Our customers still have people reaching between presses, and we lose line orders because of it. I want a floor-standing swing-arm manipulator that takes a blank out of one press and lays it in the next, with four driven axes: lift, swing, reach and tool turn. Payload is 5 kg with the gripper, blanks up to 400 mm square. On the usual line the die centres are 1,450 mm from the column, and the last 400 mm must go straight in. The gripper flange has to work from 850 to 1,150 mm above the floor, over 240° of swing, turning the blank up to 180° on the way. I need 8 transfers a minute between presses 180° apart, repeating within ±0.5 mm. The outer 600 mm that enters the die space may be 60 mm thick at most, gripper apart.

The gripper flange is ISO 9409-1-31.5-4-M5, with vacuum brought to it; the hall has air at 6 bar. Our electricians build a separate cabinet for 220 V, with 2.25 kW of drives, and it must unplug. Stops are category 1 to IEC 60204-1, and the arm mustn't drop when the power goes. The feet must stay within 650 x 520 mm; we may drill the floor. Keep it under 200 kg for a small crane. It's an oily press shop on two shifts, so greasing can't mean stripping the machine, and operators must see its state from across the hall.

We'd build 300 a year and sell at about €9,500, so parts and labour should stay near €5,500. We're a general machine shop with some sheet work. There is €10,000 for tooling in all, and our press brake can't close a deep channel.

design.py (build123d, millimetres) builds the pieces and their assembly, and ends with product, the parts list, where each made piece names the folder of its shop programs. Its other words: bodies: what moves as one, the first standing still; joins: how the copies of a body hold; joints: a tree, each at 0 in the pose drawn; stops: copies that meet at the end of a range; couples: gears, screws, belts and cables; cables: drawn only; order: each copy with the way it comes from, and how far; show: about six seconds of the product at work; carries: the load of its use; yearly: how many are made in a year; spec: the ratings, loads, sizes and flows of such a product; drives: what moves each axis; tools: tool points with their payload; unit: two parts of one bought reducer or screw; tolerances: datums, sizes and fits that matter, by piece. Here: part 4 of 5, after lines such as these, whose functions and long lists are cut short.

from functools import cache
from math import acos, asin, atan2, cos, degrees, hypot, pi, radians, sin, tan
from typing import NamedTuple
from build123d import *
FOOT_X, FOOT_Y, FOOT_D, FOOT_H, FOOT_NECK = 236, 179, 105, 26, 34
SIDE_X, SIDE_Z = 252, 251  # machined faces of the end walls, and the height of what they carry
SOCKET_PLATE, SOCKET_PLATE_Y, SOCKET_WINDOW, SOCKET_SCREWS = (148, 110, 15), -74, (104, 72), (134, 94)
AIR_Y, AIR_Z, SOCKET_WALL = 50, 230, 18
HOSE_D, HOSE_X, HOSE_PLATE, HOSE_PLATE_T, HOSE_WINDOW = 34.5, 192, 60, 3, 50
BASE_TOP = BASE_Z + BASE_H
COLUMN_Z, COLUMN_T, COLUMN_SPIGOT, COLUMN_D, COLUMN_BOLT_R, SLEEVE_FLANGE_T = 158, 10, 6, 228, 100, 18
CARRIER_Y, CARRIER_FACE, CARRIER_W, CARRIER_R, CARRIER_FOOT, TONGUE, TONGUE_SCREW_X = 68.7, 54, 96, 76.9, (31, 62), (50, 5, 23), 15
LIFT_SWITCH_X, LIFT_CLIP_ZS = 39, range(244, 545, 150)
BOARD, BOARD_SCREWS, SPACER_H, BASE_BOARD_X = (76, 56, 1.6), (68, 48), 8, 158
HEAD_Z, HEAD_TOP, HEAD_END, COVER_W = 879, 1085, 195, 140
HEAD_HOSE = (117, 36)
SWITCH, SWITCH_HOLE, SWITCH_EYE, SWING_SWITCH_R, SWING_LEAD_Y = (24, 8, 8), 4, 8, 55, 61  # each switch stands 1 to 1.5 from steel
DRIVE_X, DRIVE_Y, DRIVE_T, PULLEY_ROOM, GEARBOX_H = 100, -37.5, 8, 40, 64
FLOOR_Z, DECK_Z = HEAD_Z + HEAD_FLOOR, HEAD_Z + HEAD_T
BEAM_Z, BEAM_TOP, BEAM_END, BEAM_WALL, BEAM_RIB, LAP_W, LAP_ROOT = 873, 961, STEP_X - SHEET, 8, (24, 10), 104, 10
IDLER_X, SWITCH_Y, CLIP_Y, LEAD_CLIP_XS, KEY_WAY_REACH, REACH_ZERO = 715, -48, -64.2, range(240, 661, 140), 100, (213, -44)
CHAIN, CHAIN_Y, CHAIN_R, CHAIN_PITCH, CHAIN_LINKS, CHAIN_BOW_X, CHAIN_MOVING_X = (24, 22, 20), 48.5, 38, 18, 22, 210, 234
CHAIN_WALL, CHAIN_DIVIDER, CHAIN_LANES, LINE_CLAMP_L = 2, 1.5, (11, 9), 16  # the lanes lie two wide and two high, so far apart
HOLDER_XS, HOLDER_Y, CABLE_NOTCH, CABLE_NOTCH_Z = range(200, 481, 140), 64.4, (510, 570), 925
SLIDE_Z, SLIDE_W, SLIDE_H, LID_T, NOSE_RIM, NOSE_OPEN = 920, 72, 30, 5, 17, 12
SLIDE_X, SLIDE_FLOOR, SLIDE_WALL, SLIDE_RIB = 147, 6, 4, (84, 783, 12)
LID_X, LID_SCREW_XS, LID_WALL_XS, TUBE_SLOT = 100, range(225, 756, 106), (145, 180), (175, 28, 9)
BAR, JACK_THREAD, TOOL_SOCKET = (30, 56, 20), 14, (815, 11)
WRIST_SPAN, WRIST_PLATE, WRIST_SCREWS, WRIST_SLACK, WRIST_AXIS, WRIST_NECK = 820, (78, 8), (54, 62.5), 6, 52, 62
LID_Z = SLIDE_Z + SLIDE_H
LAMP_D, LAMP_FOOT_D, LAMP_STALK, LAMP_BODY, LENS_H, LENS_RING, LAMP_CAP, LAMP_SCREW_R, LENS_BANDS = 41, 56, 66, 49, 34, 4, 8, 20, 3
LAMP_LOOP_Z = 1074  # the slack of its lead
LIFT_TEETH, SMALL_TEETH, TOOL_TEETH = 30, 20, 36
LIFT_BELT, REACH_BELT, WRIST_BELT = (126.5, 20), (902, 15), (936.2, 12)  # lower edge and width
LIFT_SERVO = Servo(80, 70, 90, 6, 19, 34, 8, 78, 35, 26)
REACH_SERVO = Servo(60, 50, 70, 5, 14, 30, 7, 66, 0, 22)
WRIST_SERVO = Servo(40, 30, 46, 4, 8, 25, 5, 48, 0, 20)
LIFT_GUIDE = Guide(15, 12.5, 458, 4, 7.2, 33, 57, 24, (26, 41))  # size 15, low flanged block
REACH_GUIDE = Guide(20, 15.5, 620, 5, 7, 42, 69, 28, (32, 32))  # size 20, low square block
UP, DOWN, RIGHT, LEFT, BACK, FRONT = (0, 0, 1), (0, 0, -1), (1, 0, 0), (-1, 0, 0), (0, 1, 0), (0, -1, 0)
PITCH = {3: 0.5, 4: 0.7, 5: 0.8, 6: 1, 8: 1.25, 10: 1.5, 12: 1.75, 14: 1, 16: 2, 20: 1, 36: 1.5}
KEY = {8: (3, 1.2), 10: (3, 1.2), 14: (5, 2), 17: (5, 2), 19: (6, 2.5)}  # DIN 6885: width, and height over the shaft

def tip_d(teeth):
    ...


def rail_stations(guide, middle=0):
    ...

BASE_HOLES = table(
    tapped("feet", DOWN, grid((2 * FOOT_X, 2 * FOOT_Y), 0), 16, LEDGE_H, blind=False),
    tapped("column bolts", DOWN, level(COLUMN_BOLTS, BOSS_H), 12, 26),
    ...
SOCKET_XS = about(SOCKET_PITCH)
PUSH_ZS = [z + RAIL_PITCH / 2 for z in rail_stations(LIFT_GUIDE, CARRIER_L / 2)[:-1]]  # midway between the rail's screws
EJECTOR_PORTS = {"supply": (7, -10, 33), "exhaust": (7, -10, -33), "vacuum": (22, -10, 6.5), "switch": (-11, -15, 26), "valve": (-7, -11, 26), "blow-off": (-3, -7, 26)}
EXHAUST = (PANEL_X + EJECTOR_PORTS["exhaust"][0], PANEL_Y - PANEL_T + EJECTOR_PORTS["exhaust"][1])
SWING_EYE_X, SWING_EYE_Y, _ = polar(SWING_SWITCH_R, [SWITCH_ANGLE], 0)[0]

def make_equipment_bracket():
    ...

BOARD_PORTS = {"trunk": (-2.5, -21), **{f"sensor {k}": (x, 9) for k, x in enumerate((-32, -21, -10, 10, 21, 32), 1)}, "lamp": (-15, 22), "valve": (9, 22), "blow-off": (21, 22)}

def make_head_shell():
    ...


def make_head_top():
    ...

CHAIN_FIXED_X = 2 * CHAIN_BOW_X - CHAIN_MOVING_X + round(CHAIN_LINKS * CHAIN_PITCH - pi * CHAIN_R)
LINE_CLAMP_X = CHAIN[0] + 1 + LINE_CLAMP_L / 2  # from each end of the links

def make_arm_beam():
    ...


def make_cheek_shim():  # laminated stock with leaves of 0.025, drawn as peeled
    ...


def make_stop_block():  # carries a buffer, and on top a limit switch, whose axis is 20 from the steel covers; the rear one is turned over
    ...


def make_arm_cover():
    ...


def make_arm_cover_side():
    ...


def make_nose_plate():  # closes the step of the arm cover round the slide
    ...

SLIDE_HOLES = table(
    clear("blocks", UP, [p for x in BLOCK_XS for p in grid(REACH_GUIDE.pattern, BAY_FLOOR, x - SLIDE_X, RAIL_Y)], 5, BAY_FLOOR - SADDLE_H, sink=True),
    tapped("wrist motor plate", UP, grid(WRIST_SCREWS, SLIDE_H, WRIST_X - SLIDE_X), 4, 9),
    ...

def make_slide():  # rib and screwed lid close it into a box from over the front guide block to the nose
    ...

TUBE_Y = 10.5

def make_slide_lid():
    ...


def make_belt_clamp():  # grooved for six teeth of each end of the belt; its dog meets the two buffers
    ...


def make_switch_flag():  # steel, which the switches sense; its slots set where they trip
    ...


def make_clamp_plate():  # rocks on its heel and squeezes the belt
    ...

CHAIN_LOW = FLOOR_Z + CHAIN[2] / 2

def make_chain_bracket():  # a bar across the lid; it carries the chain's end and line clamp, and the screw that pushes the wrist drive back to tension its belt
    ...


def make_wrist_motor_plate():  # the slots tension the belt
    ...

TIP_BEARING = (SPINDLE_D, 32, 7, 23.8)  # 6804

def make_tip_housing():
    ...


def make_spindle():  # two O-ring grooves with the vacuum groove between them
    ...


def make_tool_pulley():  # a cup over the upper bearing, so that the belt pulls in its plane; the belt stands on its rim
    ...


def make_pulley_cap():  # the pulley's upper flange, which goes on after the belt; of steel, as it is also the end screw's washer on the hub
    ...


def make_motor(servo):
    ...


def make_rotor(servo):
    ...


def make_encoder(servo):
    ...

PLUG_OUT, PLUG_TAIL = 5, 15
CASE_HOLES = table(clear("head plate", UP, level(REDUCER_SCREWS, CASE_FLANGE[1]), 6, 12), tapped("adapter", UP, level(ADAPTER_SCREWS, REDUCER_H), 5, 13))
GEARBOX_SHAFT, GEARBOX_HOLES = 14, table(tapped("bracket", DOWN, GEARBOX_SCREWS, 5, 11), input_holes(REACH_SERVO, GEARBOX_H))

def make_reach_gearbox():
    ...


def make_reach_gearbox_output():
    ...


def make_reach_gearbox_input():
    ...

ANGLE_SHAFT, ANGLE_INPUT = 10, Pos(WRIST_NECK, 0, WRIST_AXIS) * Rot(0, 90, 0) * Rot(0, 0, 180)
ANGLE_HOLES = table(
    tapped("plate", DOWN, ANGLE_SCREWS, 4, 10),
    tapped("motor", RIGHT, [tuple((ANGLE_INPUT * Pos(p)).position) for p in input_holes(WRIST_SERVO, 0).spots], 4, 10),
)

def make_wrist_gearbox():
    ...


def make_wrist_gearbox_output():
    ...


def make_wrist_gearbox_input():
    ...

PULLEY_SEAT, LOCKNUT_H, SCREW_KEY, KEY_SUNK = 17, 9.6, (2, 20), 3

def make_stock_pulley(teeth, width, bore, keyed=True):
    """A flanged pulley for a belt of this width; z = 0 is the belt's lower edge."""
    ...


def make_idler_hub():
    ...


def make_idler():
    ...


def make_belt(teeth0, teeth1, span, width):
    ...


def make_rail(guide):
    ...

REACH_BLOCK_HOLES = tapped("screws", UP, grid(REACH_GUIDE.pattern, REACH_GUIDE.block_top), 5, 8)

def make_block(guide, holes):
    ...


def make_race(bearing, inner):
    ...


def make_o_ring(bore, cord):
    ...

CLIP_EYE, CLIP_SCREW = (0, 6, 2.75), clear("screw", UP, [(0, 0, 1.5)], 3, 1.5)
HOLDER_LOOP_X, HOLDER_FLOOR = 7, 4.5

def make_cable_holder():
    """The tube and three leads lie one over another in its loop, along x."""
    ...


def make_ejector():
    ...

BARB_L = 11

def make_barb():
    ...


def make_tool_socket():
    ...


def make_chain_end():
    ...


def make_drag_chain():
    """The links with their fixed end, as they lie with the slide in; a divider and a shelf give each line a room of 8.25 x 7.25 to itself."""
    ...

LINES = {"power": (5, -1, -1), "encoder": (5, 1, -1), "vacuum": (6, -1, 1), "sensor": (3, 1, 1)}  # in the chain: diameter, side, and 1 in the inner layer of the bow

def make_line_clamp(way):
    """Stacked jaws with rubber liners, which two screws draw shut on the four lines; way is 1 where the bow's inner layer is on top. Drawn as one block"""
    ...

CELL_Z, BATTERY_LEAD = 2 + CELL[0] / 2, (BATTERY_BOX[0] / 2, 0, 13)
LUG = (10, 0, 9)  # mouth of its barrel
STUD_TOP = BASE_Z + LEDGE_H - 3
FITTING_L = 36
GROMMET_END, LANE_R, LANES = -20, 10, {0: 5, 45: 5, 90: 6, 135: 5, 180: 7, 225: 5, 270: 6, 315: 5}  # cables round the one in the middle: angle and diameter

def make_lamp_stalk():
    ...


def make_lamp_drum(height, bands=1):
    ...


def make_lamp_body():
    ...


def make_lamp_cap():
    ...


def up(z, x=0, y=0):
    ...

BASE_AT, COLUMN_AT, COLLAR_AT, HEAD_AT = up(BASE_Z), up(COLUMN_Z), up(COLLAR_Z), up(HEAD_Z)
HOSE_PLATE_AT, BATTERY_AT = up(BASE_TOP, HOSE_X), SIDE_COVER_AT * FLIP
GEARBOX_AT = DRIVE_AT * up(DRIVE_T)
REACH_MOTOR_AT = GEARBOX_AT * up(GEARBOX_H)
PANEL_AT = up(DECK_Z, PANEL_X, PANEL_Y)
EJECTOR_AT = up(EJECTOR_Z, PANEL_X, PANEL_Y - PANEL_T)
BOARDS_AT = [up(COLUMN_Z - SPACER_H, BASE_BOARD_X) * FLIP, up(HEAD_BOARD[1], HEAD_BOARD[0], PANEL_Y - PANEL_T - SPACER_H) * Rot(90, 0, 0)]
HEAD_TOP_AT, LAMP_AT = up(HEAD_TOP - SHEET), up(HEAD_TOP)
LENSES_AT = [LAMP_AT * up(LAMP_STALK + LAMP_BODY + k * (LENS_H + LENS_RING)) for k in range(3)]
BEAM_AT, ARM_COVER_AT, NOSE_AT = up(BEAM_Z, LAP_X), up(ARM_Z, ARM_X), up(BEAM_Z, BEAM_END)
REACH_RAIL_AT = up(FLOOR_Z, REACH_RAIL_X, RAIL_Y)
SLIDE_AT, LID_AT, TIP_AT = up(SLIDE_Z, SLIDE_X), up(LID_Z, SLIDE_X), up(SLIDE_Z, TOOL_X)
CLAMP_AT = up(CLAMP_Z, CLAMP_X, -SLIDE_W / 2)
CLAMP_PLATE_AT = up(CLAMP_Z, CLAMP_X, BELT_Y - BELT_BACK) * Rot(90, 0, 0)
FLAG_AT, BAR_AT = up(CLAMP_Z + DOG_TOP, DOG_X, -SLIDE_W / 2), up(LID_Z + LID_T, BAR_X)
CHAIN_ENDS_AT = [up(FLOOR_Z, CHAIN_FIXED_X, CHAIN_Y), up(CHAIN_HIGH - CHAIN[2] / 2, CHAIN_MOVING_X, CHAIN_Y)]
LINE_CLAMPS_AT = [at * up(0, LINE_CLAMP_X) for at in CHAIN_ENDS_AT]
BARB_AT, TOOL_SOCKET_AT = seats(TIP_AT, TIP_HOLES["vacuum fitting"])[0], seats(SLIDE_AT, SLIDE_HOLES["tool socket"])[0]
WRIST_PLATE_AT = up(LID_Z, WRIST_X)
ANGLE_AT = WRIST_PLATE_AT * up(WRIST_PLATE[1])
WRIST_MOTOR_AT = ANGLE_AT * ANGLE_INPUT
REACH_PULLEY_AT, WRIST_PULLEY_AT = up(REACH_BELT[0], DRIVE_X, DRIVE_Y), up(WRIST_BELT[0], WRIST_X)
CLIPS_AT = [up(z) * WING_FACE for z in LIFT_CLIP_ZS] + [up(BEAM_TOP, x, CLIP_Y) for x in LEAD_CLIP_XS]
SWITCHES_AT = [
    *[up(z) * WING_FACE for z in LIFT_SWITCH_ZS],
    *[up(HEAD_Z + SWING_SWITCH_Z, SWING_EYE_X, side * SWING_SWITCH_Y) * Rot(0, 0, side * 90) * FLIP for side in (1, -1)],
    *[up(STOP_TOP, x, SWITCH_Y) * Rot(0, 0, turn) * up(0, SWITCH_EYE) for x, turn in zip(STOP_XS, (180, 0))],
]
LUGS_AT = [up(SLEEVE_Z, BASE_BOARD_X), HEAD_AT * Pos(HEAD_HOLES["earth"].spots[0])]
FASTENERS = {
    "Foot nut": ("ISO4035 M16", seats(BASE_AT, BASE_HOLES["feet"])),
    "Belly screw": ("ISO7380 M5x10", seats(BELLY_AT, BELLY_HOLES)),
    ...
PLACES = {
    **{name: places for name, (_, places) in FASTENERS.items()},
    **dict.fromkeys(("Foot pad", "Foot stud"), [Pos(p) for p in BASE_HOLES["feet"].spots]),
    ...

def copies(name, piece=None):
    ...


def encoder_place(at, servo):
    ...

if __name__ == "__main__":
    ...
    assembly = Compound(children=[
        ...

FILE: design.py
        GEARBOX_AT * make_reach_gearbox(),  # Reach gearbox-1
        GEARBOX_AT * make_reach_gearbox_output(),  # Reach gearbox output-1
        GEARBOX_AT * make_reach_gearbox_input(),  # Reach gearbox input-1
        REACH_MOTOR_AT * make_motor(REACH_SERVO),  # Reach motor-1
        REACH_MOTOR_AT * make_rotor(REACH_SERVO),  # Reach rotor-1
        encoder_place(REACH_MOTOR_AT, REACH_SERVO) * make_encoder(REACH_SERVO),  # Reach encoder-1
        REACH_PULLEY_AT * make_stock_pulley(SMALL_TEETH, REACH_BELT[1], GEARBOX_SHAFT),  # Reach pulley-1
        REACH_PULLEY_AT * make_belt(SMALL_TEETH, SMALL_TEETH, IDLER_X - DRIVE_X, REACH_BELT[1]),  # Reach belt-1
        PANEL_AT * make_equipment_bracket(),  # Equipment bracket-1
        EJECTOR_AT * make_ejector(),  # Ejector-1
        HEAD_AT * make_head_shell(),  # Head shell-1
        HEAD_TOP_AT * make_head_top(),  # Head top-1
        LAMP_AT * make_lamp_stalk(),  # Lamp stalk-1
        LAMP_AT * up(LAMP_STALK) * make_lamp_body(),  # Lamp body-1
        LENSES_AT[0] * make_lamp_drum(LENS_H, LENS_BANDS),  # Green lens-1
        LENSES_AT[1] * make_lamp_drum(LENS_H, LENS_BANDS),  # Amber lens-1
        LENSES_AT[2] * make_lamp_drum(LENS_H, LENS_BANDS),  # Red lens-1
        *copies("Lamp ring", make_lamp_drum(LENS_RING)),  # Lamp ring
        LENSES_AT[2] * up(LENS_H) * make_lamp_cap(),  # Lamp cap-1
        BEAM_AT * make_arm_beam(),  # Arm beam-1
        *copies("Cheek shim", make_cheek_shim()),  # Cheek shim
        REACH_RAIL_AT * make_rail(REACH_GUIDE),  # Reach rail-1
        *copies("Stop block", make_stop_block()),  # Stop block
        up(FLOOR_Z, IDLER_X, DRIVE_Y) * make_idler_hub(),  # Idler hub-1
        up(REACH_BELT[0], IDLER_X, DRIVE_Y) * make_idler(),  # Idler-1
        up(FLOOR_Z, CHAIN_BOW_X, CHAIN_Y) * make_drag_chain(),  # Drag chain-1
        CHAIN_ENDS_AT[1] * make_chain_end(),  # Chain end-1
        LINE_CLAMPS_AT[0] * make_line_clamp(1),  # Fixed line clamp-1
        LINE_CLAMPS_AT[1] * make_line_clamp(-1),  # Moving line clamp-1
        *copies("Cable holder", make_cable_holder()),  # Cable holder
        NOSE_AT * make_nose_plate(),  # Nose plate-1
        ARM_COVER_AT * make_arm_cover(),  # Arm cover-1
        ARM_COVER_AT * make_arm_cover_side(),  # Arm cover side-1
        *copies("Reach block", make_block(REACH_GUIDE, REACH_BLOCK_HOLES)),  # Reach block
        SLIDE_AT * make_slide(),  # Slide-1
        LID_AT * make_slide_lid(),  # Slide lid-1
        CLAMP_AT * make_belt_clamp(),  # Belt clamp-1
        CLAMP_PLATE_AT * make_clamp_plate(),  # Clamp plate-1
        FLAG_AT * make_switch_flag(),  # Switch flag-1
        BAR_AT * make_chain_bracket(),  # Chain bracket-1
        WRIST_PLATE_AT * make_wrist_motor_plate(),  # Wrist motor plate-1
        ANGLE_AT * make_wrist_gearbox(),  # Wrist gearbox-1
        ANGLE_AT * make_wrist_gearbox_output(),  # Wrist gearbox output-1
        WRIST_MOTOR_AT * make_wrist_gearbox_input(),  # Wrist gearbox input-1
        WRIST_MOTOR_AT * make_motor(WRIST_SERVO),  # Wrist motor-1
        WRIST_MOTOR_AT * make_rotor(WRIST_SERVO),  # Wrist rotor-1
        encoder_place(WRIST_MOTOR_AT, WRIST_SERVO) * make_encoder(WRIST_SERVO),  # Wrist encoder-1
        WRIST_PULLEY_AT * make_stock_pulley(SMALL_TEETH, WRIST_BELT[1], ANGLE_SHAFT),  # Wrist pulley-1
        WRIST_PULLEY_AT * make_belt(SMALL_TEETH, TOOL_TEETH, WRIST_SPAN, WRIST_BELT[1]),  # Wrist belt-1
        TIP_AT * make_tip_housing(),  # Tip housing-1
        BARB_AT * make_barb(),  # Vacuum fitting-1
        TOOL_SOCKET_AT * make_tool_socket(),  # Tool socket-1
        *copies("Tip inner ring", make_race(TIP_BEARING, True)),  # Tip inner ring
        *copies("Tip outer ring", make_race(TIP_BEARING, False)),  # Tip outer ring

        TIP_AT * make_spindle(),  # Spindle-1
        *copies("Spindle O-ring", make_o_ring(17.5, 1.5)),  # Spindle O-ring
        TIP_AT * make_tool_pulley(),  # Tool pulley-1
        TIP_AT * make_pulley_cap(),  # Pulley cap-1
        *copies("Foot nut"),  # Foot nut
        *copies("Belly screw"),  # Belly screw
        *copies("Side cover screw"),  # Side cover screw
        *copies("Battery stud"),  # Battery stud
        *copies("Battery nut"),  # Battery nut
        *copies("Socket plate screw"),  # Socket plate screw
        *copies("Socket screw"),  # Socket screw
        *copies("Hose plate screw"),  # Hose plate screw
        *copies("Column bolt"),  # Column bolt
        *copies("Column dowel"),  # Column dowel
        *copies("Seat screw"),  # Seat screw
        *copies("Cap screw"),  # Cap screw
        *copies("Carrier screw"),  # Carrier screw
        *copies("Tongue screw"),  # Tongue screw
        *copies("Tongue dowel"),  # Tongue dowel
        *copies("Collar screw"),  # Collar screw
        *copies("Hatch screw"),  # Hatch screw
        *copies("Tension screw"),  # Tension screw
        *copies("Clip screw"),  # Clip screw
        *copies("Lift rail screw"),  # Lift rail screw
        *copies("Lift rail set screw"),  # Lift rail set screw
        *copies("Motor plate washer"),  # Motor plate washer
        *copies("Motor plate screw"),  # Motor plate screw
        *copies("Lift motor screw"),  # Lift motor screw
        *copies("Lift pulley set screw"),  # Lift pulley set screw
        *copies("Switch screw"),  # Switch screw
        *copies("Board screw"),  # Board screw
        *copies("Earth screw"),  # Earth screw
        *copies("Ball nut screw"),  # Ball nut screw
        *copies("Lift block screw"),  # Lift block screw
        *copies("Lift block dowel"),  # Lift block dowel
        *copies("Ram foot screw"),  # Ram foot screw
        *copies("Ram dowel"),  # Ram dowel
        *copies("Ram flange screw"),  # Ram flange screw
        *copies("Output bolt"),  # Output bolt
        *copies("Reducer screw"),  # Reducer screw
        *copies("Adapter screw"),  # Adapter screw
        *copies("Keeper screw"),  # Keeper screw
        *copies("Swing motor screw"),  # Swing motor screw
        *copies("Reach bracket screw"),  # Reach bracket screw
        *copies("Reach gearbox screw"),  # Reach gearbox screw
        *copies("Reach motor screw"),  # Reach motor screw
        *copies("Reach pulley set screw"),  # Reach pulley set screw
        *copies("Equipment bracket screw"),  # Equipment bracket screw
        *copies("Ejector screw"),  # Ejector screw
        *copies("Beam dowel"),  # Beam dowel
        *copies("Beam bolt"),  # Beam bolt
        *copies("Cheek screw"),  # Cheek screw
        *copies("Reach rail screw"),  # Reach rail screw
        *copies("Stop block screw"),  # Stop block screw
        *copies("Idler washer"),  # Idler washer
        *copies("Idler screw"),  # Idler screw
        *copies("Chain screw"),  # Chain screw
        *copies("Line clamp screw"),  # Line clamp screw
        *copies("Nose screw"),  # Nose screw
        *copies("Head cover screw"),  # Head cover screw
        *copies("Arm cover screw"),  # Arm cover screw
        *copies("Lamp screw"),  # Lamp screw
        *copies("Lamp nut"),  # Lamp nut
        *copies("Slide screw"),  # Slide screw
        *copies("Belt clamp screw"),  # Belt clamp screw
        *copies("Clamp plate screw"),  # Clamp plate screw
        *copies("Flag screw"),  # Flag screw
        *copies("Chain bracket screw"),  # Chain bracket screw
        *copies("Jack screw"),  # Jack screw
        *copies("Lid screw"),  # Lid screw
        *copies("Lid front screw"),  # Lid front screw
        *copies("Tip screw"),  # Tip screw
        *copies("Wrist plate washer"),  # Wrist plate washer
        *copies("Wrist plate screw"),  # Wrist plate screw
        *copies("Wrist gearbox screw"),  # Wrist gearbox screw
        *copies("Wrist motor screw"),  # Wrist motor screw
        *copies("Wrist pulley set screw"),  # Wrist pulley set screw
        *copies("Spindle screw"),  # Spindle screw
    ])


# ================================================================ wiring but for the conduit
# Supply, from the control cabinet (220 V AC; isolator, 16 A breaker, filter, contactors that only the start button closes,
# four servo drives that guard their motors against overload, 24 V 5 A supply):
#   X1, power, 18 poles of 16 A: U, V, W of each drive, the lift's on two poles each; the lift brake; earth, to the lugs on column plate and head plate.
#   X2, signals, 42 poles of 10 A: four serial encoders (5 V 0.2 A each); 24 V 1 A to each junction board.
#   A 3.6 V cell inside the side cover feeds the third pair of each encoder cable, on the robot's side of X2, so the turn counts outlast unplugging.
#   It is changed once a year, with the drives on.
#   Air at 6 bar, by 6 mm tube to the ejector, whose exhaust is piped out under the head; vacuum and blow-off by 6 mm tube to the spindle.
# Lift motor   1 kW, 6.0 A, 18 A peak     drive 1   X1, cable 4 x 1.0 + 2 x 0.5     encoder: X2, 3 pairs
# Lift brake   24 V 0.5 A, on when dead   drive 1's brake output, the pair in the lift motor's cable
# Swing motor  750 W, 4.4 A, 9 A peak     drive 2   X1, 4 x 0.75, by the conduit    encoder: X2, 3 pairs
# Reach motor  400 W, 2.5 A, 7 A peak     drive 3   X1, 4 x 0.5, by the conduit     encoder: X2, 3 pairs
# Wrist motor  100 W, 1.1 A, 3 A peak     drive 4   X1, 4 x 0.3, conduit and chain  encoder: X2, 3 pairs
# Base board: the lift's two limit switches; its other ports are spare.
# Head board: two limit switches each for swing and reach, vacuum switch, the tool's sensor, vacuum valve, blow-off valve, lamp.
# The encoders are absolute. Their zeros are set, and found again after a flat cell or a new belt or motor, with a gauge pin in reamed holes:
#   lift, HATCH_LIFT up: through the sleeve into the nut plate      swing at 0: up through the ram flange into the anvil
#   reach at 0: up through the beam's web into the belt clamp       tool at 0: a bar with two pins, in the flange's dowel hole and under the slide
# The controller keeps each axis in its working range; the joints' ranges below run on past the limit switches to the buffers.
# The stop button and the guard switch are on the cabinet. They, and each limit switch, give a stop of category 1 (IEC 60204-1) on two channels:
# the press is blocked and all four drives brake under power (the loaded swing in 0.3 s and 35 degrees, while the reach is held). After 0.5 s
# a safety relay takes the torque off, opens the contactors and drops the lift brake. A drive that is dead or faulted shorts its motor's
# windings through resistors, so that a power cut brakes swing and reach too.
CONDUIT_WAY = [
    ("base", (HOSE_X, 0, BASE_TOP + HOSE_PLATE_T + 9), UP),
    ("base", (HOSE_X, 0, BASE_TOP + HOSE_PLATE_T + FITTING_L), UP),
    ("base", (222, -16, 411), (13, -7, 13)),
    ("base", (303, -25, 447), (19, 5, 2)),
    ("base", (381, 38, 420), (6, 16, -10)),
    ("base", (357, 127, 366), (-14, 13, -6)),
    ("base", (248, 170, 383), (-16, 0, 12)),
    ("base", (176, 125, 486), (-7, -8, 16)),
    ("arm", (124, 46, 680), (-2, -4, 19)),
    ("arm", (*HEAD_HOSE, HEAD_Z - FITTING_L), UP),
    ("arm", (*HEAD_HOSE, HEAD_Z - 9), UP),
]


def point(vector):
    return [round(v, 2) for v in vector]


def on(body, *stops):
    return [[body, point(spot), point(Vector(way).normalized())] for spot, way in stops]


def cable(d, finish, *stretches):
    return {"d": d, "finish": finish, "through": [stop for stretch in stretches for stop in stretch]}


def in_conduit(angle=None):
    """One lane of the conduit, from grommet to grommet: its core, or the one at this angle in both."""
    way = [("base", (HOSE_X, 0, BASE_TOP + HOSE_PLATE_T + GROMMET_END), UP), *CONDUIT_WAY[1:-1], ("arm", (*HEAD_HOSE, HEAD_Z - GROMMET_END), UP)]
    headings, aside, asides = [Vector(heading).normalized() for _, _, heading in way], Vector(RIGHT), []
    for heading in headings:
        aside = (aside - heading * aside.dot(heading)).normalized()
        asides.append(aside * (0 if angle is None else LANE_R))
    twist, lane = degrees(atan2(aside.Y, aside.X)), []
    for k, ((body, spot, _), heading, aside) in enumerate(zip(way, headings, asides)):
        share = min(1, max(0, (k - 1) / (len(way) - 3)))
        lane += on(body, (Vector(spot) + aside.rotate(Axis((0, 0, 0), heading), (angle or 0) - twist * share), heading))
    return lane


def from_socket(number, y, z):
    """From the back of X1 or X2."""
    return on("base", ((SIDE_X, SOCKET_PLATE_Y + SOCKET_XS[number - 1] + y, SIDE_Z + z), LEFT))


def to_socket(number, y, z):
    return [[body, spot, list(RIGHT)] for body, spot, _ in from_socket(number, y, z)]


def end_at(body, at, spot, way):
    return on(body, ((at * Pos(spot)).position, (at * Pos(way)).position - at.position))


def to_plug(body, number):
    return end_at(body, PLACES["Motor plug"][number], (PLUG_OUT, PLUG_TAIL, 0), FRONT)


def to_board(body, number, port):
    return end_at(body, BOARDS_AT[number], (*BOARD_PORTS[port], BOARD[2] + 7), DOWN)


def from_switch(body, number):
    return end_at(body, SWITCHES_AT[number], (SWITCH[0] / 2, 0, SWITCH[2] / 2), RIGHT)


def by_clips(body, *numbers, way=RIGHT):
    return [stop for number in numbers for stop in end_at(body, CLIPS_AT[number], CLIP_EYE, way)]


def by_chain(line, height, *turn):
    """One lane along the beam's far wall, this high in the holders, then down by this turn and back through clamp, drag chain and clamp to the slide."""
    _, side, inward = LINES[line]
    y, r, clamp_end = CHAIN_Y + side * CHAIN_LANES[0] / 2, CHAIN_R - inward * CHAIN_LANES[1] / 2, LINE_CLAMP_X + LINE_CLAMP_L / 2
    middle = CHAIN_LOW + CHAIN_R
    wall = [((x, HOLDER_Y, BEAM_TOP + HOLDER_FLOOR + height), RIGHT) for x in (HOLDER_XS[0] - 15, CABLE_NOTCH[0])]
    bow = [((CHAIN_BOW_X - r * sin(a), y, middle - r * cos(a)), (-cos(a), 0, sin(a))) for a in map(radians, range(0, 181, 45))]
    fixed = on("arm", *wall, *turn, ((CHAIN_FIXED_X + clamp_end, y, middle - r), LEFT), *bow)
    return fixed + on("slide", *[((x, y, middle + r), RIGHT) for x in (CHAIN_MOVING_X, CHAIN_MOVING_X + clamp_end)])


def from_swing_switch(number, side):
    return from_switch("arm", number) + on("arm", *[((SWING_EYE_X, side * SWING_LEAD_Y, z), UP) for z in (FLOOR_Z + 13, DECK_Z + 4)])


POWER, ENCODER, SIGNAL, AIR, EARTH = "#e07818 plastic", "#2e8b3d plastic", "#707478 plastic", "#2f7fd8 plastic", "#b5c320 plastic"
CABLES = [
    cable(HOSE_D, "black plastic", *[on(body, (spot, way)) for body, spot, way in CONDUIT_WAY]),
    # lift
    cable(8, POWER, from_socket(1, -9, -24), on("base", ((130, -128, 222), (-4, -1, 0)), ((0, -150, 218), LEFT), ((-175, -95, 220), (-1, 1, 0))), to_plug("base", 0)),
    cable(6, ENCODER, from_socket(2, -10, -24), on("base", ((165, -95, 208), (-1, -1, 0)), ((0, -138, 206), LEFT), ((-140, -104, 236), (-2, 1, 1)), ((-212, -58, 272), (-1, 3, 2))), to_plug("base", 1)),
    cable(4.5, SIGNAL, from_socket(2, 6, -25), on("base", ((224, -19, 186), (0, 1, -6)), ((207, -3, 155), (-4, -1, -6)), ((178, 10, 130), (-3, 2, -2))), end_at("base", BOARDS_AT[0], (*BOARD_PORTS["trunk"], BOARD[2] + 5), DOWN)),
    cable(5, EARTH, from_socket(1, 9, -24), on("base", ((185, -35, 212), (-1, 2, -1))), end_at("base", LUGS_AT[0], LUG, DOWN)),
    cable(3, "black plastic", from_switch("base", 0), on("base", ((CARRIER_FACE - 4, -LIFT_SWITCH_X, COLUMN_Z - 6), DOWN), ((66, -35, 134), RIGHT), ((108, -15, 128), (2, 1, 0))), to_board("base", 0, "sensor 1")),
    cable(3, "black plastic", from_switch("base", 1), by_clips("base", 2, 1, 0), on("base", ((CARRIER_FACE - CLIP_EYE[2], -LIFT_SWITCH_X - CLIP_EYE[1], COLUMN_Z - 6), DOWN), ((68, -43, 134), RIGHT), ((120, -20, 126), (3, 2, 0))),
          to_board("base", 0, "sensor 2")),
    # the encoders' battery, with slack for taking the side cover off
    cable(3, "black plastic", end_at("base", BATTERY_AT, BATTERY_LEAD, RIGHT), on("base", ((-226, -61, 238), (2, -3, -2)), ((-200, -120, 195), (1, -1, 0)), ((0, -146, 210), RIGHT), ((166, -80, 226), (7, 2, 0))), to_socket(2, -2, -20)),
    # swing
    cable(7, POWER, from_socket(1, -9, -8), on("base", ((200, -55, 245), (-2, 4, 0))), in_conduit(180), on("arm", ((90, 33, 945), (-2, 0, 3)), ((69, 30, 974), (-5, 0, 4)), ((50, 38, 1007), (-1, 0, 6))), to_plug("arm", 2)),
    cable(5, ENCODER, from_socket(2, -7, -14), on("base", ((203, -24, 255), (-3, 3, 0))), in_conduit(225), on("arm", ((98, 24, 962), (-2, 2, 3)), ((61, 30, 1021), (-4, -1, 7)), ((54, 32, 1039), (-2, 1, 7))), to_plug("arm", 3)),
    # reach
    cable(6, POWER, from_socket(1, 0, 0), on("base", ((201, -59, 261), (-2, 2, 0))), in_conduit(270), on("arm", ((131, 13, 977), (2, -1, 6)), ((145, 7, 1016), (-1, -1, 7))), to_plug("arm", 4)),
    cable(5, ENCODER, from_socket(2, -7, -3), on("base", ((218, -26, 267), (-2, 3, 1))), in_conduit(315), on("arm", ((129, 22, 975), UP), ((138, 6, 1045), (0, -1, 3))), to_plug("arm", 5)),
    # wrist
    cable(5, POWER, from_socket(1, 9, 13), on("base", ((214, -34, 259), (-7, 8, -1))), in_conduit(0), on("arm", ((132, 47, 945), (1, 2, 6)), ((151, 63, 977), (9, 5, 4))), by_chain("power", 11.5, ((550, 59, 944), (0, -3, -4))), on("slide", ((300, 43, 1011), (2, -1, 8))), to_plug("slide", 6)),
    cable(5, ENCODER, from_socket(2, 9, 8), on("base", ((214, -22, 261), (-1, 2, 1))), in_conduit(45), on("arm", ((126, 49, 945), (-1, 2, 9)), ((152, 59, 982), (8, 3, 3))), by_chain("encoder", 16.5, ((555, 60, 944), (0, -1, -2))), on("slide", ((307, 49, 1009), (6, -3, 8))), to_plug("slide", 7)),
    # air, exhaust and vacuum
    cable(6, AIR, on("base", ((SIDE_X - 16, AIR_Y, AIR_Z), LEFT), ((198, 28, 258), (-1, -1, 2))), in_conduit(90), on("arm", ((122, 42, 948), (-1, 1, 6)), ((126, 44, 982), (2, -2, 5)), ((100, 49, 1014), (-6, 1, -2))), end_at("arm", EJECTOR_AT, EJECTOR_PORTS["supply"], DOWN)),
    cable(6, AIR, end_at("arm", EJECTOR_AT, EJECTOR_PORTS["exhaust"], DOWN), on("arm", ((*EXHAUST, HEAD_Z), DOWN))),
    cable(6, AIR, end_at("arm", EJECTOR_AT, EJECTOR_PORTS["vacuum"], RIGHT), on("arm", ((135, 61, 969), (8, 3, 0))), by_chain("vacuum", 3, ((540, 57, 941), (0, -3, -8))),
          on("slide", ((300, 27, 975), (4, -9, -3)), ((SLIDE_X + TUBE_SLOT[0], TUBE_Y, LID_Z + LID_T / 2), (6, -1, -7)), ((380, TUBE_Y, 930), RIGHT), ((930, TUBE_Y, 930), RIGHT)), end_at("slide", BARB_AT, (0, 0, BARB_L), DOWN)),
    # head: earth, signals, switches, the tool's sensor, valves and lamp
    cable(5, EARTH, from_socket(1, 0, 22), on("base", ((204, -45, 267), (-1, 5, 0))), in_conduit(135), on("arm", ((109, 37, 928), (0, -1, 6)), ((97, 20, 947), (-5, -6, 0))), end_at("arm", LUGS_AT[1], LUG, DOWN)),
    cable(7, SIGNAL, from_socket(2, 0, 20), on("base", ((211, -29, 269), (-6, 5, -2))), in_conduit(), on("arm", ((110, 26, 965), (-1, -1, 6)), ((98, 18, 1000), (-1, 0, 4))), to_board("arm", 1, "trunk")),
    cable(3, "black plastic", from_swing_switch(2, 1), on("arm", ((56, 43, 991), (1, -2, 3)), ((54, 27, 1034), (1, -1, 6))), to_board("arm", 1, "sensor 1")),
    cable(3, "black plastic", from_swing_switch(3, -1), on("arm", ((58, -32, 980), (0, 1, 1)), ((66, 18, 1035), (0, 1, 2))), to_board("arm", 1, "sensor 2")),
    cable(3, "black plastic", from_switch("arm", 4), on("arm", ((134, -46, 970), (-5, 3, 8)), ((145, -14, 1011), (-2, 7, 8)), ((131, 12, 1038), (-5, 9, 9))), to_board("arm", 1, "sensor 6")),
    cable(3, "black plastic", from_switch("arm", 5), on("arm", ((734, -53, 976), (0, -5, 12)), ((721, -58, 988), LEFT)), by_clips("arm", 6, 5, 4, 3, way=LEFT), on("arm", ((165, CLIP_Y + CLIP_EYE[1], BEAM_TOP + CLIP_EYE[2]), LEFT), ((147, -54, 985), UP), ((141, -14, 1010), (0, 2, 1)), ((114, 15, 1049), (-1, 3, 1))),
          to_board("arm", 1, "sensor 5")),
    cable(3, "black plastic", end_at("arm", EJECTOR_AT, EJECTOR_PORTS["switch"], UP), on("arm", ((74, 28, 1035), UP)), to_board("arm", 1, "sensor 3")),
    cable(3, "black plastic", end_at("arm", BOARDS_AT[1], (*BOARD_PORTS["sensor 4"], BOARD[2] + 7), UP), on("arm", ((129, 32, 1025), (4, 3, -8)), ((141, 42, 1000), (4, 3, -8))), by_chain("sensor", 7.5, ((542, 64, 945), (0, -2, -8))),
          on("slide", ((304, 35, 972), (6, -7, -3)), ((SLIDE_X + TUBE_SLOT[0] + 9, TUBE_Y, LID_Z + LID_T / 2), (8, -1, -7)), ((378, 12, 938), (9, 2, -2)), ((425, 17, 928), RIGHT), ((SLIDE_X + TOOL_SOCKET[0] - 14, 17, 928), RIGHT)),
          end_at("slide", TOOL_SOCKET_AT, (0, 0, -SLIDE_WALL - 1), UP)),
    cable(3, "black plastic", end_at("arm", EJECTOR_AT, EJECTOR_PORTS["valve"], UP), on("arm", ((80, 30, 1018), (1, -1, 3)), ((93, 25, 1055), UP)), to_board("arm", 1, "valve")),
    cable(3, "black plastic", end_at("arm", EJECTOR_AT, EJECTOR_PORTS["blow-off"], UP), on("arm", ((86, 40, 1011), (3, -4, 6)), ((97, 33, 1038), (1, -3, 6))), to_board("arm", 1, "blow-off")),
    # the lamp's lead lies in a loop over the swing motor, so that the head cover lifts clear before it is unplugged
    cable(4, "black plastic", on("arm", ((0, 0, HEAD_TOP + LAMP_STALK), DOWN), ((0, 0, HEAD_TOP + 2), DOWN)),
          on("arm", *[((x, y, LAMP_LOOP_Z), way) for x, y, way in ((13, 0, RIGHT), (33, -20, FRONT), (0, -45, LEFT), (-45, 0, BACK), (-12, 33, RIGHT), (52, 18, RIGHT))]), to_board("arm", 1, "lamp")),
]


# ================================================================ product
def every(*names):
    return [f"{name}-{k + 1}" for name in names for k in range(len(PLACES.get(name, [0])))]


def some(name, *numbers):
    return [f"{name}-{k}" for k in numbers]


def made(name, material, finish, **more):
    return {name: {"folder": name.lower().replace(" ", "_"), "material": material, "finish": finish, **more}}


def thread(male, d, start, end, fine=0):
    return {"male": male, "d": d, "pitch": fine or PITCH[d], "from": point(start), "to": point(end)}


def stud(d, length, fine=0):
    return [thread(True, d, (0, 0, 0), (0, 0, -length), fine)]


def threads_of(*groups):
    return [thread(False, h.d, spot, Vector(spot) - Vector(h.way) * h.depth, h.fine) for h in groups if h.kind == "tap" for spot in h.spots]


def bought(what, *parts):
    """Parts (name, material, finish, grams, threads) of one bought unit."""
    return {name: {"bought": what, "material": material, "finish": finish, "grams": grams, **({"threads": more[0]} if more else {})} for name, material, finish, grams, *more in parts}


def servo_unit(axis, what, grams):
    parts = [(f"{axis} motor", "aluminium", BLACK, grams[0]), (f"{axis} rotor", "steel", "steel", grams[1]), (f"{axis} encoder", "PA6", "#8c1c1c plastic", grams[2])]
    return bought(what, *parts, *[(f"{axis} brake", "steel", "dark grey paint", g) for g in grams[3:]])


def stock_pulley(name, teeth, width, bore, grams):
    hole = thread(False, 4, (tip_d(teeth) / 2, 0, width / 2), (bore / 2 + KEY[bore][1], 0, width / 2))
    return bought(f"timing pulley HTD 5M, {teeth} teeth, for {width} mm belt, bore {bore} with keyway", (name, "aluminium", "aluminium", grams, [hole]))


ORANGE, GREY, BLACK, IVORY, DARK = "#ff5a24 paint", "#dce0d8 paint", "#1e1f1e paint", "#ece9d8 plastic", "blackened steel"
ANODISED = "#1e1f1e anodised"
STEEL, C45, ALLOY, COVER_SHEET = "mild steel S235", "steel C45", "aluminium 6061-T6", "steel DC01"
PIECES = {
    **made("Base", "cast iron", ORANGE, threads=threads_of(BASE_HOLES["feet"])),
    **made("Belly cover", COVER_SHEET, ORANGE),
    **made("Side cover", COVER_SHEET, ORANGE),
    **made("Socket plate", ALLOY, ORANGE),
    **made("Hose plate", STEEL, ORANGE),
    **made("Sleeve", STEEL, ORANGE),
    **made("Sleeve flange", STEEL, ORANGE),
    **made("Collar", C45, "chrome"),
    **made("Guide bush", "phosphor bronze", "bronze"),
    **made("Column plate", STEEL, DARK),
    **made("Bearing seat", C45, DARK),
    **made("Bearing cap", C45, DARK),
    **made("Screw spacer", C45, DARK),
    **made("Screw steady", "acetal (POM)", "white plastic"),
    **made("Rail carrier", STEEL, DARK),
    **made("Hatch cover", COVER_SHEET, ORANGE),
    **made("Lift motor plate", STEEL, DARK),
    **made("Nut plate", STEEL, DARK),
    **made("Ram", C45, "chrome"),
    **made("Ram flange", C45, "chrome"),
    **made("Head plate", STEEL, DARK),
    **made("Swing adapter", ALLOY, "aluminium"),
    **made("Reach bracket", ALLOY, "aluminium"),
    **made("Equipment bracket", COVER_SHEET, "zinc steel"),
    **made("Junction board", "FR4", "green plastic"),
    **made("Head shell", COVER_SHEET, GREY),
    **made("Head top", COVER_SHEET, GREY),
    **made("Arm beam", "aluminium 6063-T6", ANODISED),
    **made("Stop block", ALLOY, "aluminium"),
    **made("Arm cover", COVER_SHEET, GREY),
    **made("Arm cover side", COVER_SHEET, GREY),
    **made("Nose plate", COVER_SHEET, GREY),
    **made("Slide", ALLOY, ANODISED, threads=threads_of(SLIDE_HOLES["tool socket"])),
    **made("Slide lid", ALLOY, "aluminium"),
    **made("Belt clamp", ALLOY, "aluminium"),
    **made("Clamp plate", ALLOY, "aluminium"),
    **made("Switch flag", COVER_SHEET, "zinc steel"),
    **made("Chain bracket", ALLOY, "aluminium"),
    **made("Wrist motor plate", ALLOY, "aluminium"),
    **made("Tip housing", ALLOY, ANODISED),
    **made("Spindle", "stainless steel 303", "stainless steel"),
    **made("Tool pulley", ALLOY, "aluminium"),
    **made("Pulley cap", C45, "zinc steel"),
    **made("Swing buffer", "rubber", "black rubber"),
    **made("Buffer keeper", COVER_SHEET, DARK),
    **made("Cheek shim", "stainless steel 304", "stainless steel"),
    **servo_unit("Lift", "AC servo motor 1 kW 220 V, 3.18 N m, 3000 rpm, 80 mm frame, with 24 V spring brake of 5 N m and multi-turn absolute encoder", (1900, 650, 150, 700)),
    **servo_unit("Swing", "AC servo motor 750 W 220 V, 2.39 N m, 3000 rpm, 80 mm frame, with oil seal and multi-turn absolute encoder", (1650, 600, 150)),  # set on liquid gasket
    **servo_unit("Reach", "AC servo motor 400 W 220 V, 1.27 N m, 3000 rpm, 60 mm frame, with multi-turn absolute encoder", (850, 260, 90)),
    **servo_unit("Wrist", "AC servo motor 100 W 220 V, 0.32 N m, 3000 rpm, 40 mm frame, with multi-turn absolute encoder", (320, 80, 50)),
    **bought("latching servo motor plug", ("Motor plug", "PA6", "black plastic", 12)),
    **bought("cycloidal reducer size 110, 79:1, 122 N m, with output bearings for 740 N m and lip seal", ("Reducer case", "steel", DARK, 1750, threads_of(*CASE_HOLES.values())), ("Reducer output", "steel", "steel", 1750), ("Reducer input", "steel", "steel", 260)),
    **bought("planetary gearbox size 60, 5:1", ("Reach gearbox", "aluminium", "aluminium", 620, threads_of(*GEARBOX_HOLES.values())), ("Reach gearbox output", "steel", "steel", 200), ("Reach gearbox input", "steel", "steel", 90)),
    **bought("right-angle planetary gearbox size 42, 20:1", ("Wrist gearbox", "aluminium", "aluminium", 560, threads_of(*ANGLE_HOLES.values())), ("Wrist gearbox output", "steel", "steel", 120), ("Wrist gearbox input", "steel", "steel", 80)),
    **bought("ball screw 25 x 20 with flanged nut, ends machined", ("Ball screw", "steel", "steel", 1990, [thread(True, 20, (0, 0, 25), (0, 0, 36))]), ("Ball nut", "steel", "steel", 720)),
    **bought("angular-contact ball bearing 7204 B-2RS, sealed on both sides and greased for life, for pairing back to back", ("Thrust inner ring", "steel", "steel", 40), ("Thrust outer ring", "steel", "steel", 70)),
    **bought("self-locking bearing locknut GUK M20 x 1", ("Locknut", "steel", "zinc steel", 26, [thread(False, 20, (0, 0, 0), (0, 0, LOCKNUT_H))])),
    **{name: {"bought": "BEARING 6003"} for name in ("Steady inner ring", "Steady outer ring")},
    **{name: {"bought": "BEARING 6804"} for name in ("Tip inner ring", "Tip outer ring")},
    "Circlip": {"bought": "circlip DIN 471 17 x 1", "material": "spring steel", "finish": DARK, "grams": 1, "flexible": True},
    "Steady circlip": {"bought": "circlip DIN 472 35 x 1.5", "material": "spring steel", "finish": DARK, "grams": 3.5, "flexible": True},
    **bought("toothed lock washer DIN 6798 A 5.3", ("Earth washer", "spring steel", "zinc steel", 0.3)),
    **bought("bonded seal M5, 5.7 x 9 x 1, steel with an NBR lip", ("Sealing washer", "steel", "zinc steel", 0.3)),
    **bought("cable clip for a 3 mm lead, M3", ("Lead clip", "PA6", "black plastic", 0.3)),
    **bought("cable holder 6 x 19, M3", ("Cable holder", "PA6", "black plastic", 0.6)),
    **bought("split multi-hole cable grommet M36 for strain relief, NBR", ("Cable grommet", "rubber NBR", "black rubber", 15)),
    **bought("press-in rod wiper 110 x 126 x 9, polyurethane rubber", ("Wiper", "rubber", "black rubber", 25)),
    "Reducer O-ring": {"bought": "ORING 95x2"},
    "Spindle O-ring": {"bought": "ORING 17.5x1.5"},
    **bought("funnel grease nipple DIN 3405 M6", ("Grease nipple", "steel", "zinc steel", 1.8, stud(6, 5))),
    **bought("linear guide size 15, rail 458 with preloaded flanged block, greased from its top, with a pin hole 5 H7", ("Lift rail", "steel", "steel", 570), ("Lift block", "steel", "steel", 210)),
    **bought("linear guide size 20, rail 620 with two sealed, self-lubricating blocks, 20,000 km without greasing", ("Reach rail", "steel", "steel", 1290), ("Reach block", "steel", "steel", 240, threads_of(REACH_BLOCK_HOLES))),
    **stock_pulley("Screw pulley", LIFT_TEETH, LIFT_BELT[1], PULLEY_SEAT, 95),
    **stock_pulley("Lift motor pulley", LIFT_TEETH, LIFT_BELT[1], LIFT_SERVO.shaft, 90),
    **stock_pulley("Reach pulley", SMALL_TEETH, REACH_BELT[1], GEARBOX_SHAFT, 26),
    **stock_pulley("Wrist pulley", SMALL_TEETH, WRIST_BELT[1], ANGLE_SHAFT, 24),
    **bought("toothed idler HTD 5M, 20 teeth, on sealed ball bearings", ("Idler", "aluminium", "aluminium", 22), ("Idler hub", "steel", "steel", 35, [thread(False, 8, (0, 0, 0), (0, 0, 19.4))])),
    **bought("timing belt HTD 500-5M-20", ("Lift belt", "rubber", "black rubber", 45)),
    **bought("open-ended timing belt HTD 5M-15, cut to 1330", ("Reach belt", "rubber", "black rubber", 85)),  # its ends meet in the clamp; drawn closed
    **bought("timing belt HTD 1780-5M-12, polyurethane with steel cords", ("Wrist belt", "rubber", "black rubber", 95)),  # ten teeth in mesh bear 440 N; 12 N m is 419 N
    **bought("parallel key DIN 6885 A 5 x 5 x 20", ("Screw key", "steel", "steel", 4)),
    **bought("urethane rubber buffer 16 x 25 with M4 stud", ("Buffer", "rubber", "#c8901e rubber", 8, stud(4, 6))),
    **bought("urethane rubber buffer 25 x 25 with M6 stud", ("Lower buffer", "rubber", "#c8901e rubber", 21, stud(6, 9))),
    **bought("inductive proximity switch 8 x 8 x 24, flush, 2.5 mm on steel, NPN, 24 V 10 mA", ("Proximity switch", "PBT", "#d9b310 plastic", 8)),
    **bought("vacuum ejector with suction filter, exhaust port, vacuum switch, and 24 V 1 W solenoid valves for vacuum and blow-off", ("Ejector", "PBT", "light grey plastic", 120)),
    **bought("bulkhead push-in union M14 x 1 for 6 mm tube", ("Air inlet", "brass", "chrome", 30, stud(14, 16))),
    **bought("barbed fitting M5 for 6 mm tube", ("Vacuum fitting", "brass", "chrome", 2, stud(5, 4))),
    **bought("panel socket M8 x 0.5, 3 poles, 24 V, for the tool's sensor", ("Tool socket", "brass", "chrome", 2, stud(8, SLIDE_WALL + 1, 0.5))),
    **bought(f"drag chain {CHAIN[1]} x {CHAIN[2]}, radius {CHAIN_R}, {CHAIN_LINKS} links of {CHAIN_PITCH}, with dividers, shelves and end brackets", ("Drag chain", "PA6", "black plastic", 68), ("Chain end", "PA6", "black plastic", 3)),
    **bought("strain relief clamp for a drag chain, two layers, jaws for 5 + 5 below and 6 + 3 above", ("Fixed line clamp", "PA6", "black plastic", 6)),
    **bought("strain relief clamp for a drag chain, two layers, jaws for 6 + 3 below and 5 + 5 above", ("Moving line clamp", "PA6", "black plastic", 6)),
    **bought("encoder battery box with series diode, fuse and plug-in lead, and its 3.6 V 2.4 Ah primary cell ER14505", ("Battery box", "ABS", "black plastic", 12), ("Encoder cell", "steel", "#6b3fa0 plastic", 18)),
    **bought("hexagon spacer M3 x 8, male and female", ("Board spacer", "brass", "brass", 2, stud(3, 5) + [thread(False, 3, (0, 0, SPACER_H), (0, 0, 1.5))])),
    **bought("earth ring terminal M5", ("Earth lug", "copper", "zinc steel", 2)),
    **bought("bolt-down levelling foot 105, M16, with a rigid steel sole for two M10 anchors and a plastic cap", ("Foot pad", "PA6", "#26282a plastic", 105), ("Foot stud", "steel", "zinc steel", 830, [thread(True, 16, (0, 0, STUD_TOP), (0, 0, FOOT_H + 16))])),
    **bought("conduit fitting M36 x 1.5 for 34.5 mm corrugated conduit", ("Conduit fitting", "PA6", "black plastic", 28, stud(36, 12))),
    **bought("conduit locknut M36 x 1.5", ("Conduit nut", "PA6", "black plastic", 5, [thread(False, 36, (0, 0, 0), (0, 0, 6))])),
    **bought("heavy-duty power inlet connector size 10B for the cabinet's 220 V and 24 V supply, with two levers and crimp insert", ("Socket housing", "aluminium", "#9b9a96 paint", 95), ("Socket gasket", "rubber NBR", "black rubber", 3),
             ("Socket lever", "steel", "#b9a878 paint", 20), ("Power insert", "PC", "#d5d3c8 plastic", 70), ("Signal insert", "PC", "#d5d3c8 plastic", 75)),
    **bought("three-tier LED signal lamp 24 V 3 W on a folding stalk", ("Lamp stalk", "ABS", IVORY, 35), ("Lamp body", "ABS", IVORY, 50), ("Green lens", "PC", "#0d5c45 plastic", 12),
             ("Amber lens", "PC", "#dd8a14 plastic", 12), ("Red lens", "PC", "#b81c26 plastic", 12), ("Lamp ring", "ABS", IVORY, 2), ("Lamp cap", "ABS", IVORY, 8)),
    **{name: {"bought": size, **({"finish": DARK} if size.startswith(("ISO4762", "ISO7380")) else {})} for name, (size, _) in FASTENERS.items()},
}

BODIES = {
    "base": ["Base-1"],
    "screw": every("Ball screw", "Thrust inner ring", "Screw spacer", "Locknut", "Screw key", "Screw pulley", "Steady inner ring", "Circlip") + ["Lift pulley set screw-1"],
    "steady": every("Screw steady", "Steady outer ring", "Steady circlip"),
    "lift rotor": every("Lift rotor", "Lift motor pulley") + ["Lift pulley set screw-2"],
    "ram": every("Ball nut", "Ball nut screw", "Nut plate", "Lower buffer", "Lift block", "Lift block screw", "Lift block dowel", "Ram", "Ram foot screw", "Ram dowel", "Ram flange", "Ram flange screw", "Reducer output", "Output bolt")
    + some("Buffer", 1, 2, 3, 4) + some("Grease nipple", 2, 3, 4),
    "arm": every(
        "Reducer case", "Reducer O-ring", "Reducer screw", "Head plate", "Swing buffer", "Buffer keeper", "Keeper screw", "Swing adapter", "Sealing washer", "Adapter screw", "Swing motor", "Swing encoder", "Swing motor screw",
        "Reach bracket", "Reach bracket screw", "Reach gearbox", "Reach gearbox screw", "Reach motor", "Reach encoder", "Reach motor screw", "Reach belt",
        "Equipment bracket", "Equipment bracket screw", "Ejector", "Ejector screw", "Head shell", "Head top", "Head cover screw",
        "Lamp stalk", "Lamp body", "Green lens", "Amber lens", "Red lens", "Lamp ring", "Lamp cap", "Lamp screw", "Lamp nut",
        "Arm beam", "Beam dowel", "Beam bolt", "Cheek shim", "Cheek screw", "Reach rail", "Reach rail screw", "Stop block", "Stop block screw", "Idler hub", "Idler washer", "Idler screw",
        "Drag chain", "Fixed line clamp", "Cable holder", "Nose plate", "Nose screw", "Arm cover", "Arm cover side", "Arm cover screw")
    + some("Buffer", 5, 6) + some("Proximity switch", 3, 4, 5, 6) + some("Switch screw", 3, 4, 5, 6) + some("Motor plug", 3, 4, 5, 6) + some("Chain screw", 1, 2) + some("Line clamp screw", 1, 2)
    + some("Board spacer", 5, 6, 7, 8) + some("Board screw", 5, 6, 7, 8) + some("Lead clip", 4, 5, 6, 7) + some("Clip screw", *range(4, 11))
    + ["Junction board-2", "Earth lug-2", "Earth washer-2", "Earth screw-2", "Conduit fitting-2", "Cable grommet-2"],
    "swing rotor": every("Swing rotor", "Reducer input"),
    "reach rotor": every("Reach rotor", "Reach gearbox input"),
    "reach pulley": every("Reach gearbox output", "Reach pulley", "Reach pulley set screw"),
    "idler": ["Idler-1"],
    "slide": every(
        "Slide", "Reach block", "Slide screw", "Slide lid", "Lid screw", "Lid front screw", "Belt clamp", "Belt clamp screw", "Clamp plate", "Clamp plate screw", "Switch flag", "Flag screw", "Chain bracket", "Chain bracket screw",
        "Wrist motor plate", "Wrist plate washer", "Wrist plate screw", "Wrist gearbox", "Wrist gearbox screw", "Wrist motor", "Wrist encoder", "Wrist motor screw", "Wrist belt",
        "Tip housing", "Tip screw", "Tip outer ring", "Vacuum fitting", "Tool socket", "Jack screw", "Chain end", "Moving line clamp")
    + some("Motor plug", 7, 8) + some("Chain screw", 3, 4) + some("Line clamp screw", 3, 4),
    "wrist rotor": every("Wrist rotor", "Wrist gearbox input"),
    "wrist pulley": every("Wrist gearbox output", "Wrist pulley", "Wrist pulley set screw"),
    "tool": every("Spindle", "Tip inner ring", "Spindle O-ring", "Tool pulley", "Pulley cap", "Spindle screw"),
}


def put(names, way=None, travel=0, **more):
    names = every(names) if isinstance(names, str) and not names.startswith("@") else [names] if isinstance(names, str) else names
    return {"put": names, **({"from": list(way), "travel": travel} if way else {}), **more}


def screws(name, *numbers):
    """A step for each direction from which these fasteners go in."""
    size, places = FASTENERS[name]
    ways = {}
    for k, at in enumerate(places, 1):
        if not numbers or k in numbers:
            ways.setdefault(tuple(point((at * up(1)).position - at.position)), []).append(f"{name}-{k}")
    return [put(names, way, float(size.partition("x")[2] or 4) + 12) for way, names in ways.items()]


def group(name, *steps):
    return {"group": name, "steps": [step for item in steps for step in (item if isinstance(item, list) else [item])]}


def lift_guide(number, way, *more):
    rail_screws, set_screws = (range(count * (number - 1) + 1, count * number + 1) for count in (len(rail_stations(LIFT_GUIDE)), len(PUSH_ZS)))
    return group(f"lift guide {number}", put(some("Rail carrier", number)), put(some("Lift rail", number), way, 30), screws("Lift rail screw", *rail_screws), screws("Lift rail set screw", *set_screws), *more)


def socket(number, insert):
    return group(f"socket {number}", put(some("Socket housing", number) + some("Socket gasket", number) + some("Socket lever", 2 * number - 1, 2 * number) + [insert]))


ORDER = group(
    "robot",
    put("Base"),
    group("sleeve", put("Sleeve"), put("Sleeve flange", DOWN, 30), put("Column dowel", DOWN, 40)),

    group("column plate", put("Column plate"), put(["Earth lug-1"], UP, 15), put(["Earth washer-1"], UP, 15), screws("Earth screw", 1)),
    put("@sleeve", DOWN, 560), put("@column plate", DOWN, 80), screws("Column bolt"),
    group("collar", put("Collar"), put("Guide bush", UP, 75), put("Wiper", UP, 20), put(["Grease nipple-1"], BACK, 15)),
    group("steady", put("Screw steady"), put(every("Steady inner ring", "Steady outer ring"), DOWN, 25), put("Steady circlip", DOWN, 15)),
    lift_guide(1, LEFT, put(some("Proximity switch", 1, 2) + some("Lead clip", 1, 2, 3), LEFT, 15), screws("Switch screw", 1, 2), screws("Clip screw", 1, 2, 3)),
    lift_guide(2, RIGHT),
    group(
        "cartridge",
        put(every("Ball screw", "Ball nut")), put("Nut plate", UP, 410), screws("Ball nut screw"),
        put("@steady", UP, 30), put("Circlip", UP, 15), put(["Ram dowel-1"], UP, 20), put("Ram", UP, 350), screws("Ram foot screw"),
        put(some("Grease nipple", 2, 3, 4), BACK, 30), put(some("Buffer", 1, 2, 3, 4), UP, 25), put("Lower buffer", DOWN, 25),
        screws("Lift block dowel"), put(["Lift block-1"], RIGHT, 30), put(["Lift block-2"], LEFT, 30), screws("Lift block screw"),
        put("@lift guide 1", DOWN, 385), put("@lift guide 2", DOWN, 385), put("@collar", UP, 240), screws("Tongue screw"), screws("Tongue dowel"),
        put("Bearing cap", DOWN, 90), put(["Thrust inner ring-2", "Thrust outer ring-2"], DOWN, 80), put(["Thrust inner ring-1", "Thrust outer ring-1"], DOWN, 70),
        put("Bearing seat", DOWN, 80), screws("Cap screw"), put("Screw spacer", DOWN, 50), put("Locknut", DOWN, 45)),
    put("@cartridge", UP, 550), screws("Seat screw"), screws("Collar screw"), screws("Carrier screw"), put("Hatch cover", BACK, 35), screws("Hatch screw"),
    put("Screw key", RIGHT, 10), put("Screw pulley", DOWN, 35), screws("Lift pulley set screw", 1),
    group("lift drive", put(every("Lift motor", "Lift rotor", "Lift brake", "Lift encoder")), put("Lift motor plate", DOWN, 45), screws("Lift motor screw"),
          put("Lift motor pulley", DOWN, 35), screws("Lift pulley set screw", 2), put(some("Motor plug", 1, 2), LEFT, 10)),
    # the belt goes over the flanges with the drive LIFT_SLACK nearer; the plate's screws are tightened once it is tensioned
    put("@lift drive", DOWN, 200), put("Lift belt", in_place="wound"), screws("Tension screw"), put("Motor plate washer", DOWN, 15), screws("Motor plate screw"),
    put(some("Board spacer", 1, 2, 3, 4), DOWN, 20), put(["Junction board-1"], DOWN, 40), screws("Board screw", 1, 2, 3, 4),
    put("Socket plate", RIGHT, 20), screws("Socket plate screw"), socket(1, "Power insert-1"), socket(2, "Signal insert-1"),
    put("@socket 1", RIGHT, 30), put("@socket 2", RIGHT, 30), screws("Socket screw"), put("Air inlet", RIGHT, 25),
    *[group(f"fitting {k}", put(some("Conduit fitting", k)), put(some("Cable grommet", k), way, 30)) for k, way in ((1, DOWN), (2, UP))],
    group("conduit entry", put("Hose plate"), put("@fitting 1", UP, 30), put("Conduit nut", DOWN, 30)),
    put("@conduit entry", UP, 30), screws("Hose plate screw"),
    group("side cover", put("Side cover"), put("Battery stud", LEFT, 15), put(every("Battery box", "Encoder cell"), RIGHT, 15), screws("Battery nut")),
    put("@side cover", LEFT, 25), screws("Side cover screw"), put("Belly cover", DOWN, 20), screws("Belly screw"),
    *[group(f"foot {k}", put(some("Foot pad", k) + some("Foot stud", k)), put(some("Foot nut", k), UP, 55)) for k in range(1, 5)],
    *[put(f"@foot {k}", DOWN, 50) for k in range(1, 5)],
    put(["Ram dowel-2"], UP, 20), put("Ram flange", UP, 25), screws("Ram flange screw"),
    group("reach drive", put(every("Reach gearbox", "Reach gearbox output", "Reach gearbox input")), put("Reach bracket", DOWN, 45), screws("Reach gearbox screw"),
          put("Reach pulley", DOWN, 30), screws("Reach pulley set screw"),
          put(every("Reach motor", "Reach rotor", "Reach encoder"), UP, 45), screws("Reach motor screw")),
    group("equipment", put("Equipment bracket"), put("Ejector", FRONT, 20), screws("Ejector screw"), put(some("Board spacer", 5, 6, 7, 8), FRONT, 15),
          put(["Junction board-2"], FRONT, 15), screws("Board screw", 5, 6, 7, 8)),
    group("head", put("Head plate"), put(some("Proximity switch", 3, 4), DOWN, 35), screws("Switch screw", 3, 4),
          put(every("Reducer case", "Reducer output", "Reducer input"), UP, 40), screws("Reducer screw"), put("Reducer O-ring", UP, 25),
          put(["Earth lug-2"], UP, 15), put(["Earth washer-2"], UP, 15), screws("Earth screw", 2), put("@reach drive", UP, 40), screws("Reach bracket screw"), put("Beam dowel", UP, 25),
          put("Swing buffer", DOWN, 30), put("Buffer keeper", DOWN, 15), screws("Keeper screw")),
    put("@head", UP, 30), screws("Output bolt"), put("Swing adapter", UP, 40), put("Sealing washer", UP, 15), screws("Adapter screw"),
    put(every("Swing motor", "Swing rotor", "Swing encoder"), UP, 130), screws("Swing motor screw"), put(some("Motor plug", 3, 4, 5, 6), RIGHT, 10),
    put("@equipment", BACK, 40), screws("Equipment bracket screw"), put("@fitting 2", DOWN, 30),
    put("Arm beam", UP, 60), screws("Beam bolt"), put(["Cheek shim-1"], FRONT, 15), put(["Cheek shim-2"], BACK, 15), screws("Cheek screw"),
    put("Reach rail", path=[[10, 0, 0], [0, 0, 70]]), screws("Reach rail screw"), put(["Reach block-1"], RIGHT, 620), put(["Reach block-2"], RIGHT, 540),
    put(every("Idler", "Idler hub"), UP, 70), put("Idler washer", DOWN, 25), screws("Idler screw"), put("Reach belt", in_place="threaded"),
    put("Drag chain", UP, 70), screws("Chain screw", 1, 2), put("Fixed line clamp", UP, 70), screws("Line clamp screw", 1, 2),
    group("spindle", put("Spindle"), put(["Tip inner ring-1", "Tip outer ring-1"], UP, 45), put(["Spindle O-ring-1"], UP, 35), put(["Spindle O-ring-2"], UP, 30)),
    group("tip", put("Tip housing"), put("Vacuum fitting", LEFT, 15), put("@spindle", DOWN, 45), put(["Tip inner ring-2", "Tip outer ring-2"], UP, 25), put("Tool pulley", UP, 25)),
    group("slide", put("Slide"), put("@tip", UP, 45), screws("Tip screw"), put("Tool socket", BACK, 15), put("Belt clamp", FRONT, 20), screws("Belt clamp screw"),
          put("Clamp plate", FRONT, 15), screws("Clamp plate screw")),
    # the clamp plate goes in loose, and is tightened on the belt's ends through the beam's key ways
    put("@slide", UP, 100), screws("Slide screw"),
    *[group(f"stop {k}", put(some("Stop block", k)), put(some("Buffer", 4 + k), way, 15)) for k, way in ((1, RIGHT), (2, LEFT))],
    put("@stop 1", UP, 30), put("@stop 2", UP, 30), screws("Stop block screw"),
    put(some("Proximity switch", 5, 6) + some("Lead clip", 4, 5, 6, 7) + every("Cable holder"), UP, 15), screws("Switch screw", 5, 6), screws("Clip screw", *range(4, 11)),
    put("Switch flag", UP, 15), screws("Flag screw"),
    # the endless belt is hung on its driving pulley in the open, and drops with it into the open slide, over the tool pulley's bare teeth
    group("wrist drive", put(every("Wrist gearbox", "Wrist gearbox output", "Wrist gearbox input")), put("Wrist motor plate", DOWN, 30), screws("Wrist gearbox screw"),
          put("Wrist pulley", DOWN, 25), screws("Wrist pulley set screw"), put("Wrist belt", in_place="wound")),
    put("@wrist drive", UP, 40), put("Pulley cap", UP, 20), screws("Spindle screw"), put("Slide lid", UP, 20), screws("Lid screw"), screws("Lid front screw"),
    put("Chain bracket", path=[[20, 0, 0], [0, 0, 40]]), screws("Chain bracket screw"), screws("Jack screw"), put("Wrist plate washer", UP, 15), screws("Wrist plate screw"),
    put("Chain end", RIGHT, 20), screws("Chain screw", 3, 4), put("Moving line clamp", UP, 20), screws("Line clamp screw", 3, 4),
    put(every("Wrist motor", "Wrist rotor", "Wrist encoder"), RIGHT, 35), screws("Wrist motor screw"), put(some("Motor plug", 7, 8), UP, 10),
    put("Nose plate", path=[[10, 0, 0], [0, 0, -80]]), screws("Nose screw"),
    group("arm cover", put("Arm cover"), put("Arm cover side", BACK, 15)), put("@arm cover", UP, 190), screws("Arm cover screw"),
    group("head cover", put("Head shell"), put("Head top", UP, 50),
          put(every("Lamp stalk", "Lamp body", "Green lens", "Amber lens", "Red lens", "Lamp ring", "Lamp cap"), UP, 20), screws("Lamp screw"), screws("Lamp nut")),
    put("@head cover", UP, 220), screws("Head cover screw"),
)["steps"]

JOINS = [
    ["Sleeve flange-1", "Sleeve-1", "weld"],  # fillet weld all round
    ["Head top-1", "Head shell-1", "weld"],  # TIG corner weld, dressed
    ["Arm cover side-1", "Arm cover-1", "weld"],  # TIG butt weld in stitches, dressed
    *[[name, "Collar-1", "press"] for name in every("Tongue dowel")],
    *[[grommet, fitting, "press"] for grommet, fitting in zip(every("Cable grommet"), every("Conduit fitting"))],
    *[[name, "Collar-1", "press"] for name in every("Guide bush", "Wiper")],
    *[[name, "Side cover-1", "press"] for name in every("Battery stud")],
    ["Steady outer ring-1", "Screw steady-1", "press"],
    *[[name, "Nut plate-1", "press"] for name in every("Lift block dowel")],
    ["Ram dowel-1", "Nut plate-1", "press"],
    ["Ram dowel-2", "Ram-1", "press"],
    ["Column dowel-1", "Sleeve flange-1", "press"],
    *[[name, "Head plate-1", "press"] for name in every("Beam dowel")],
    *[[name, "Tip housing-1", "press"] for name in every("Tip outer ring")],
    # the plugs are pushed in and latch; only their sealing lips are drawn
    *[[plug, f"{axis} {part}-1", "press"] for plug, (axis, part) in zip(every("Motor plug"), [(a, p) for a in ("Lift", "Swing", "Reach", "Wrist") for p in ("motor", "encoder")])],
]


def hinge(name, on_body, moves, at, axis=UP, **more):
    return {"name": name, "type": "hinge", "on": on_body, "moves": moves, "at": list(at), "axis": list(axis), **more}
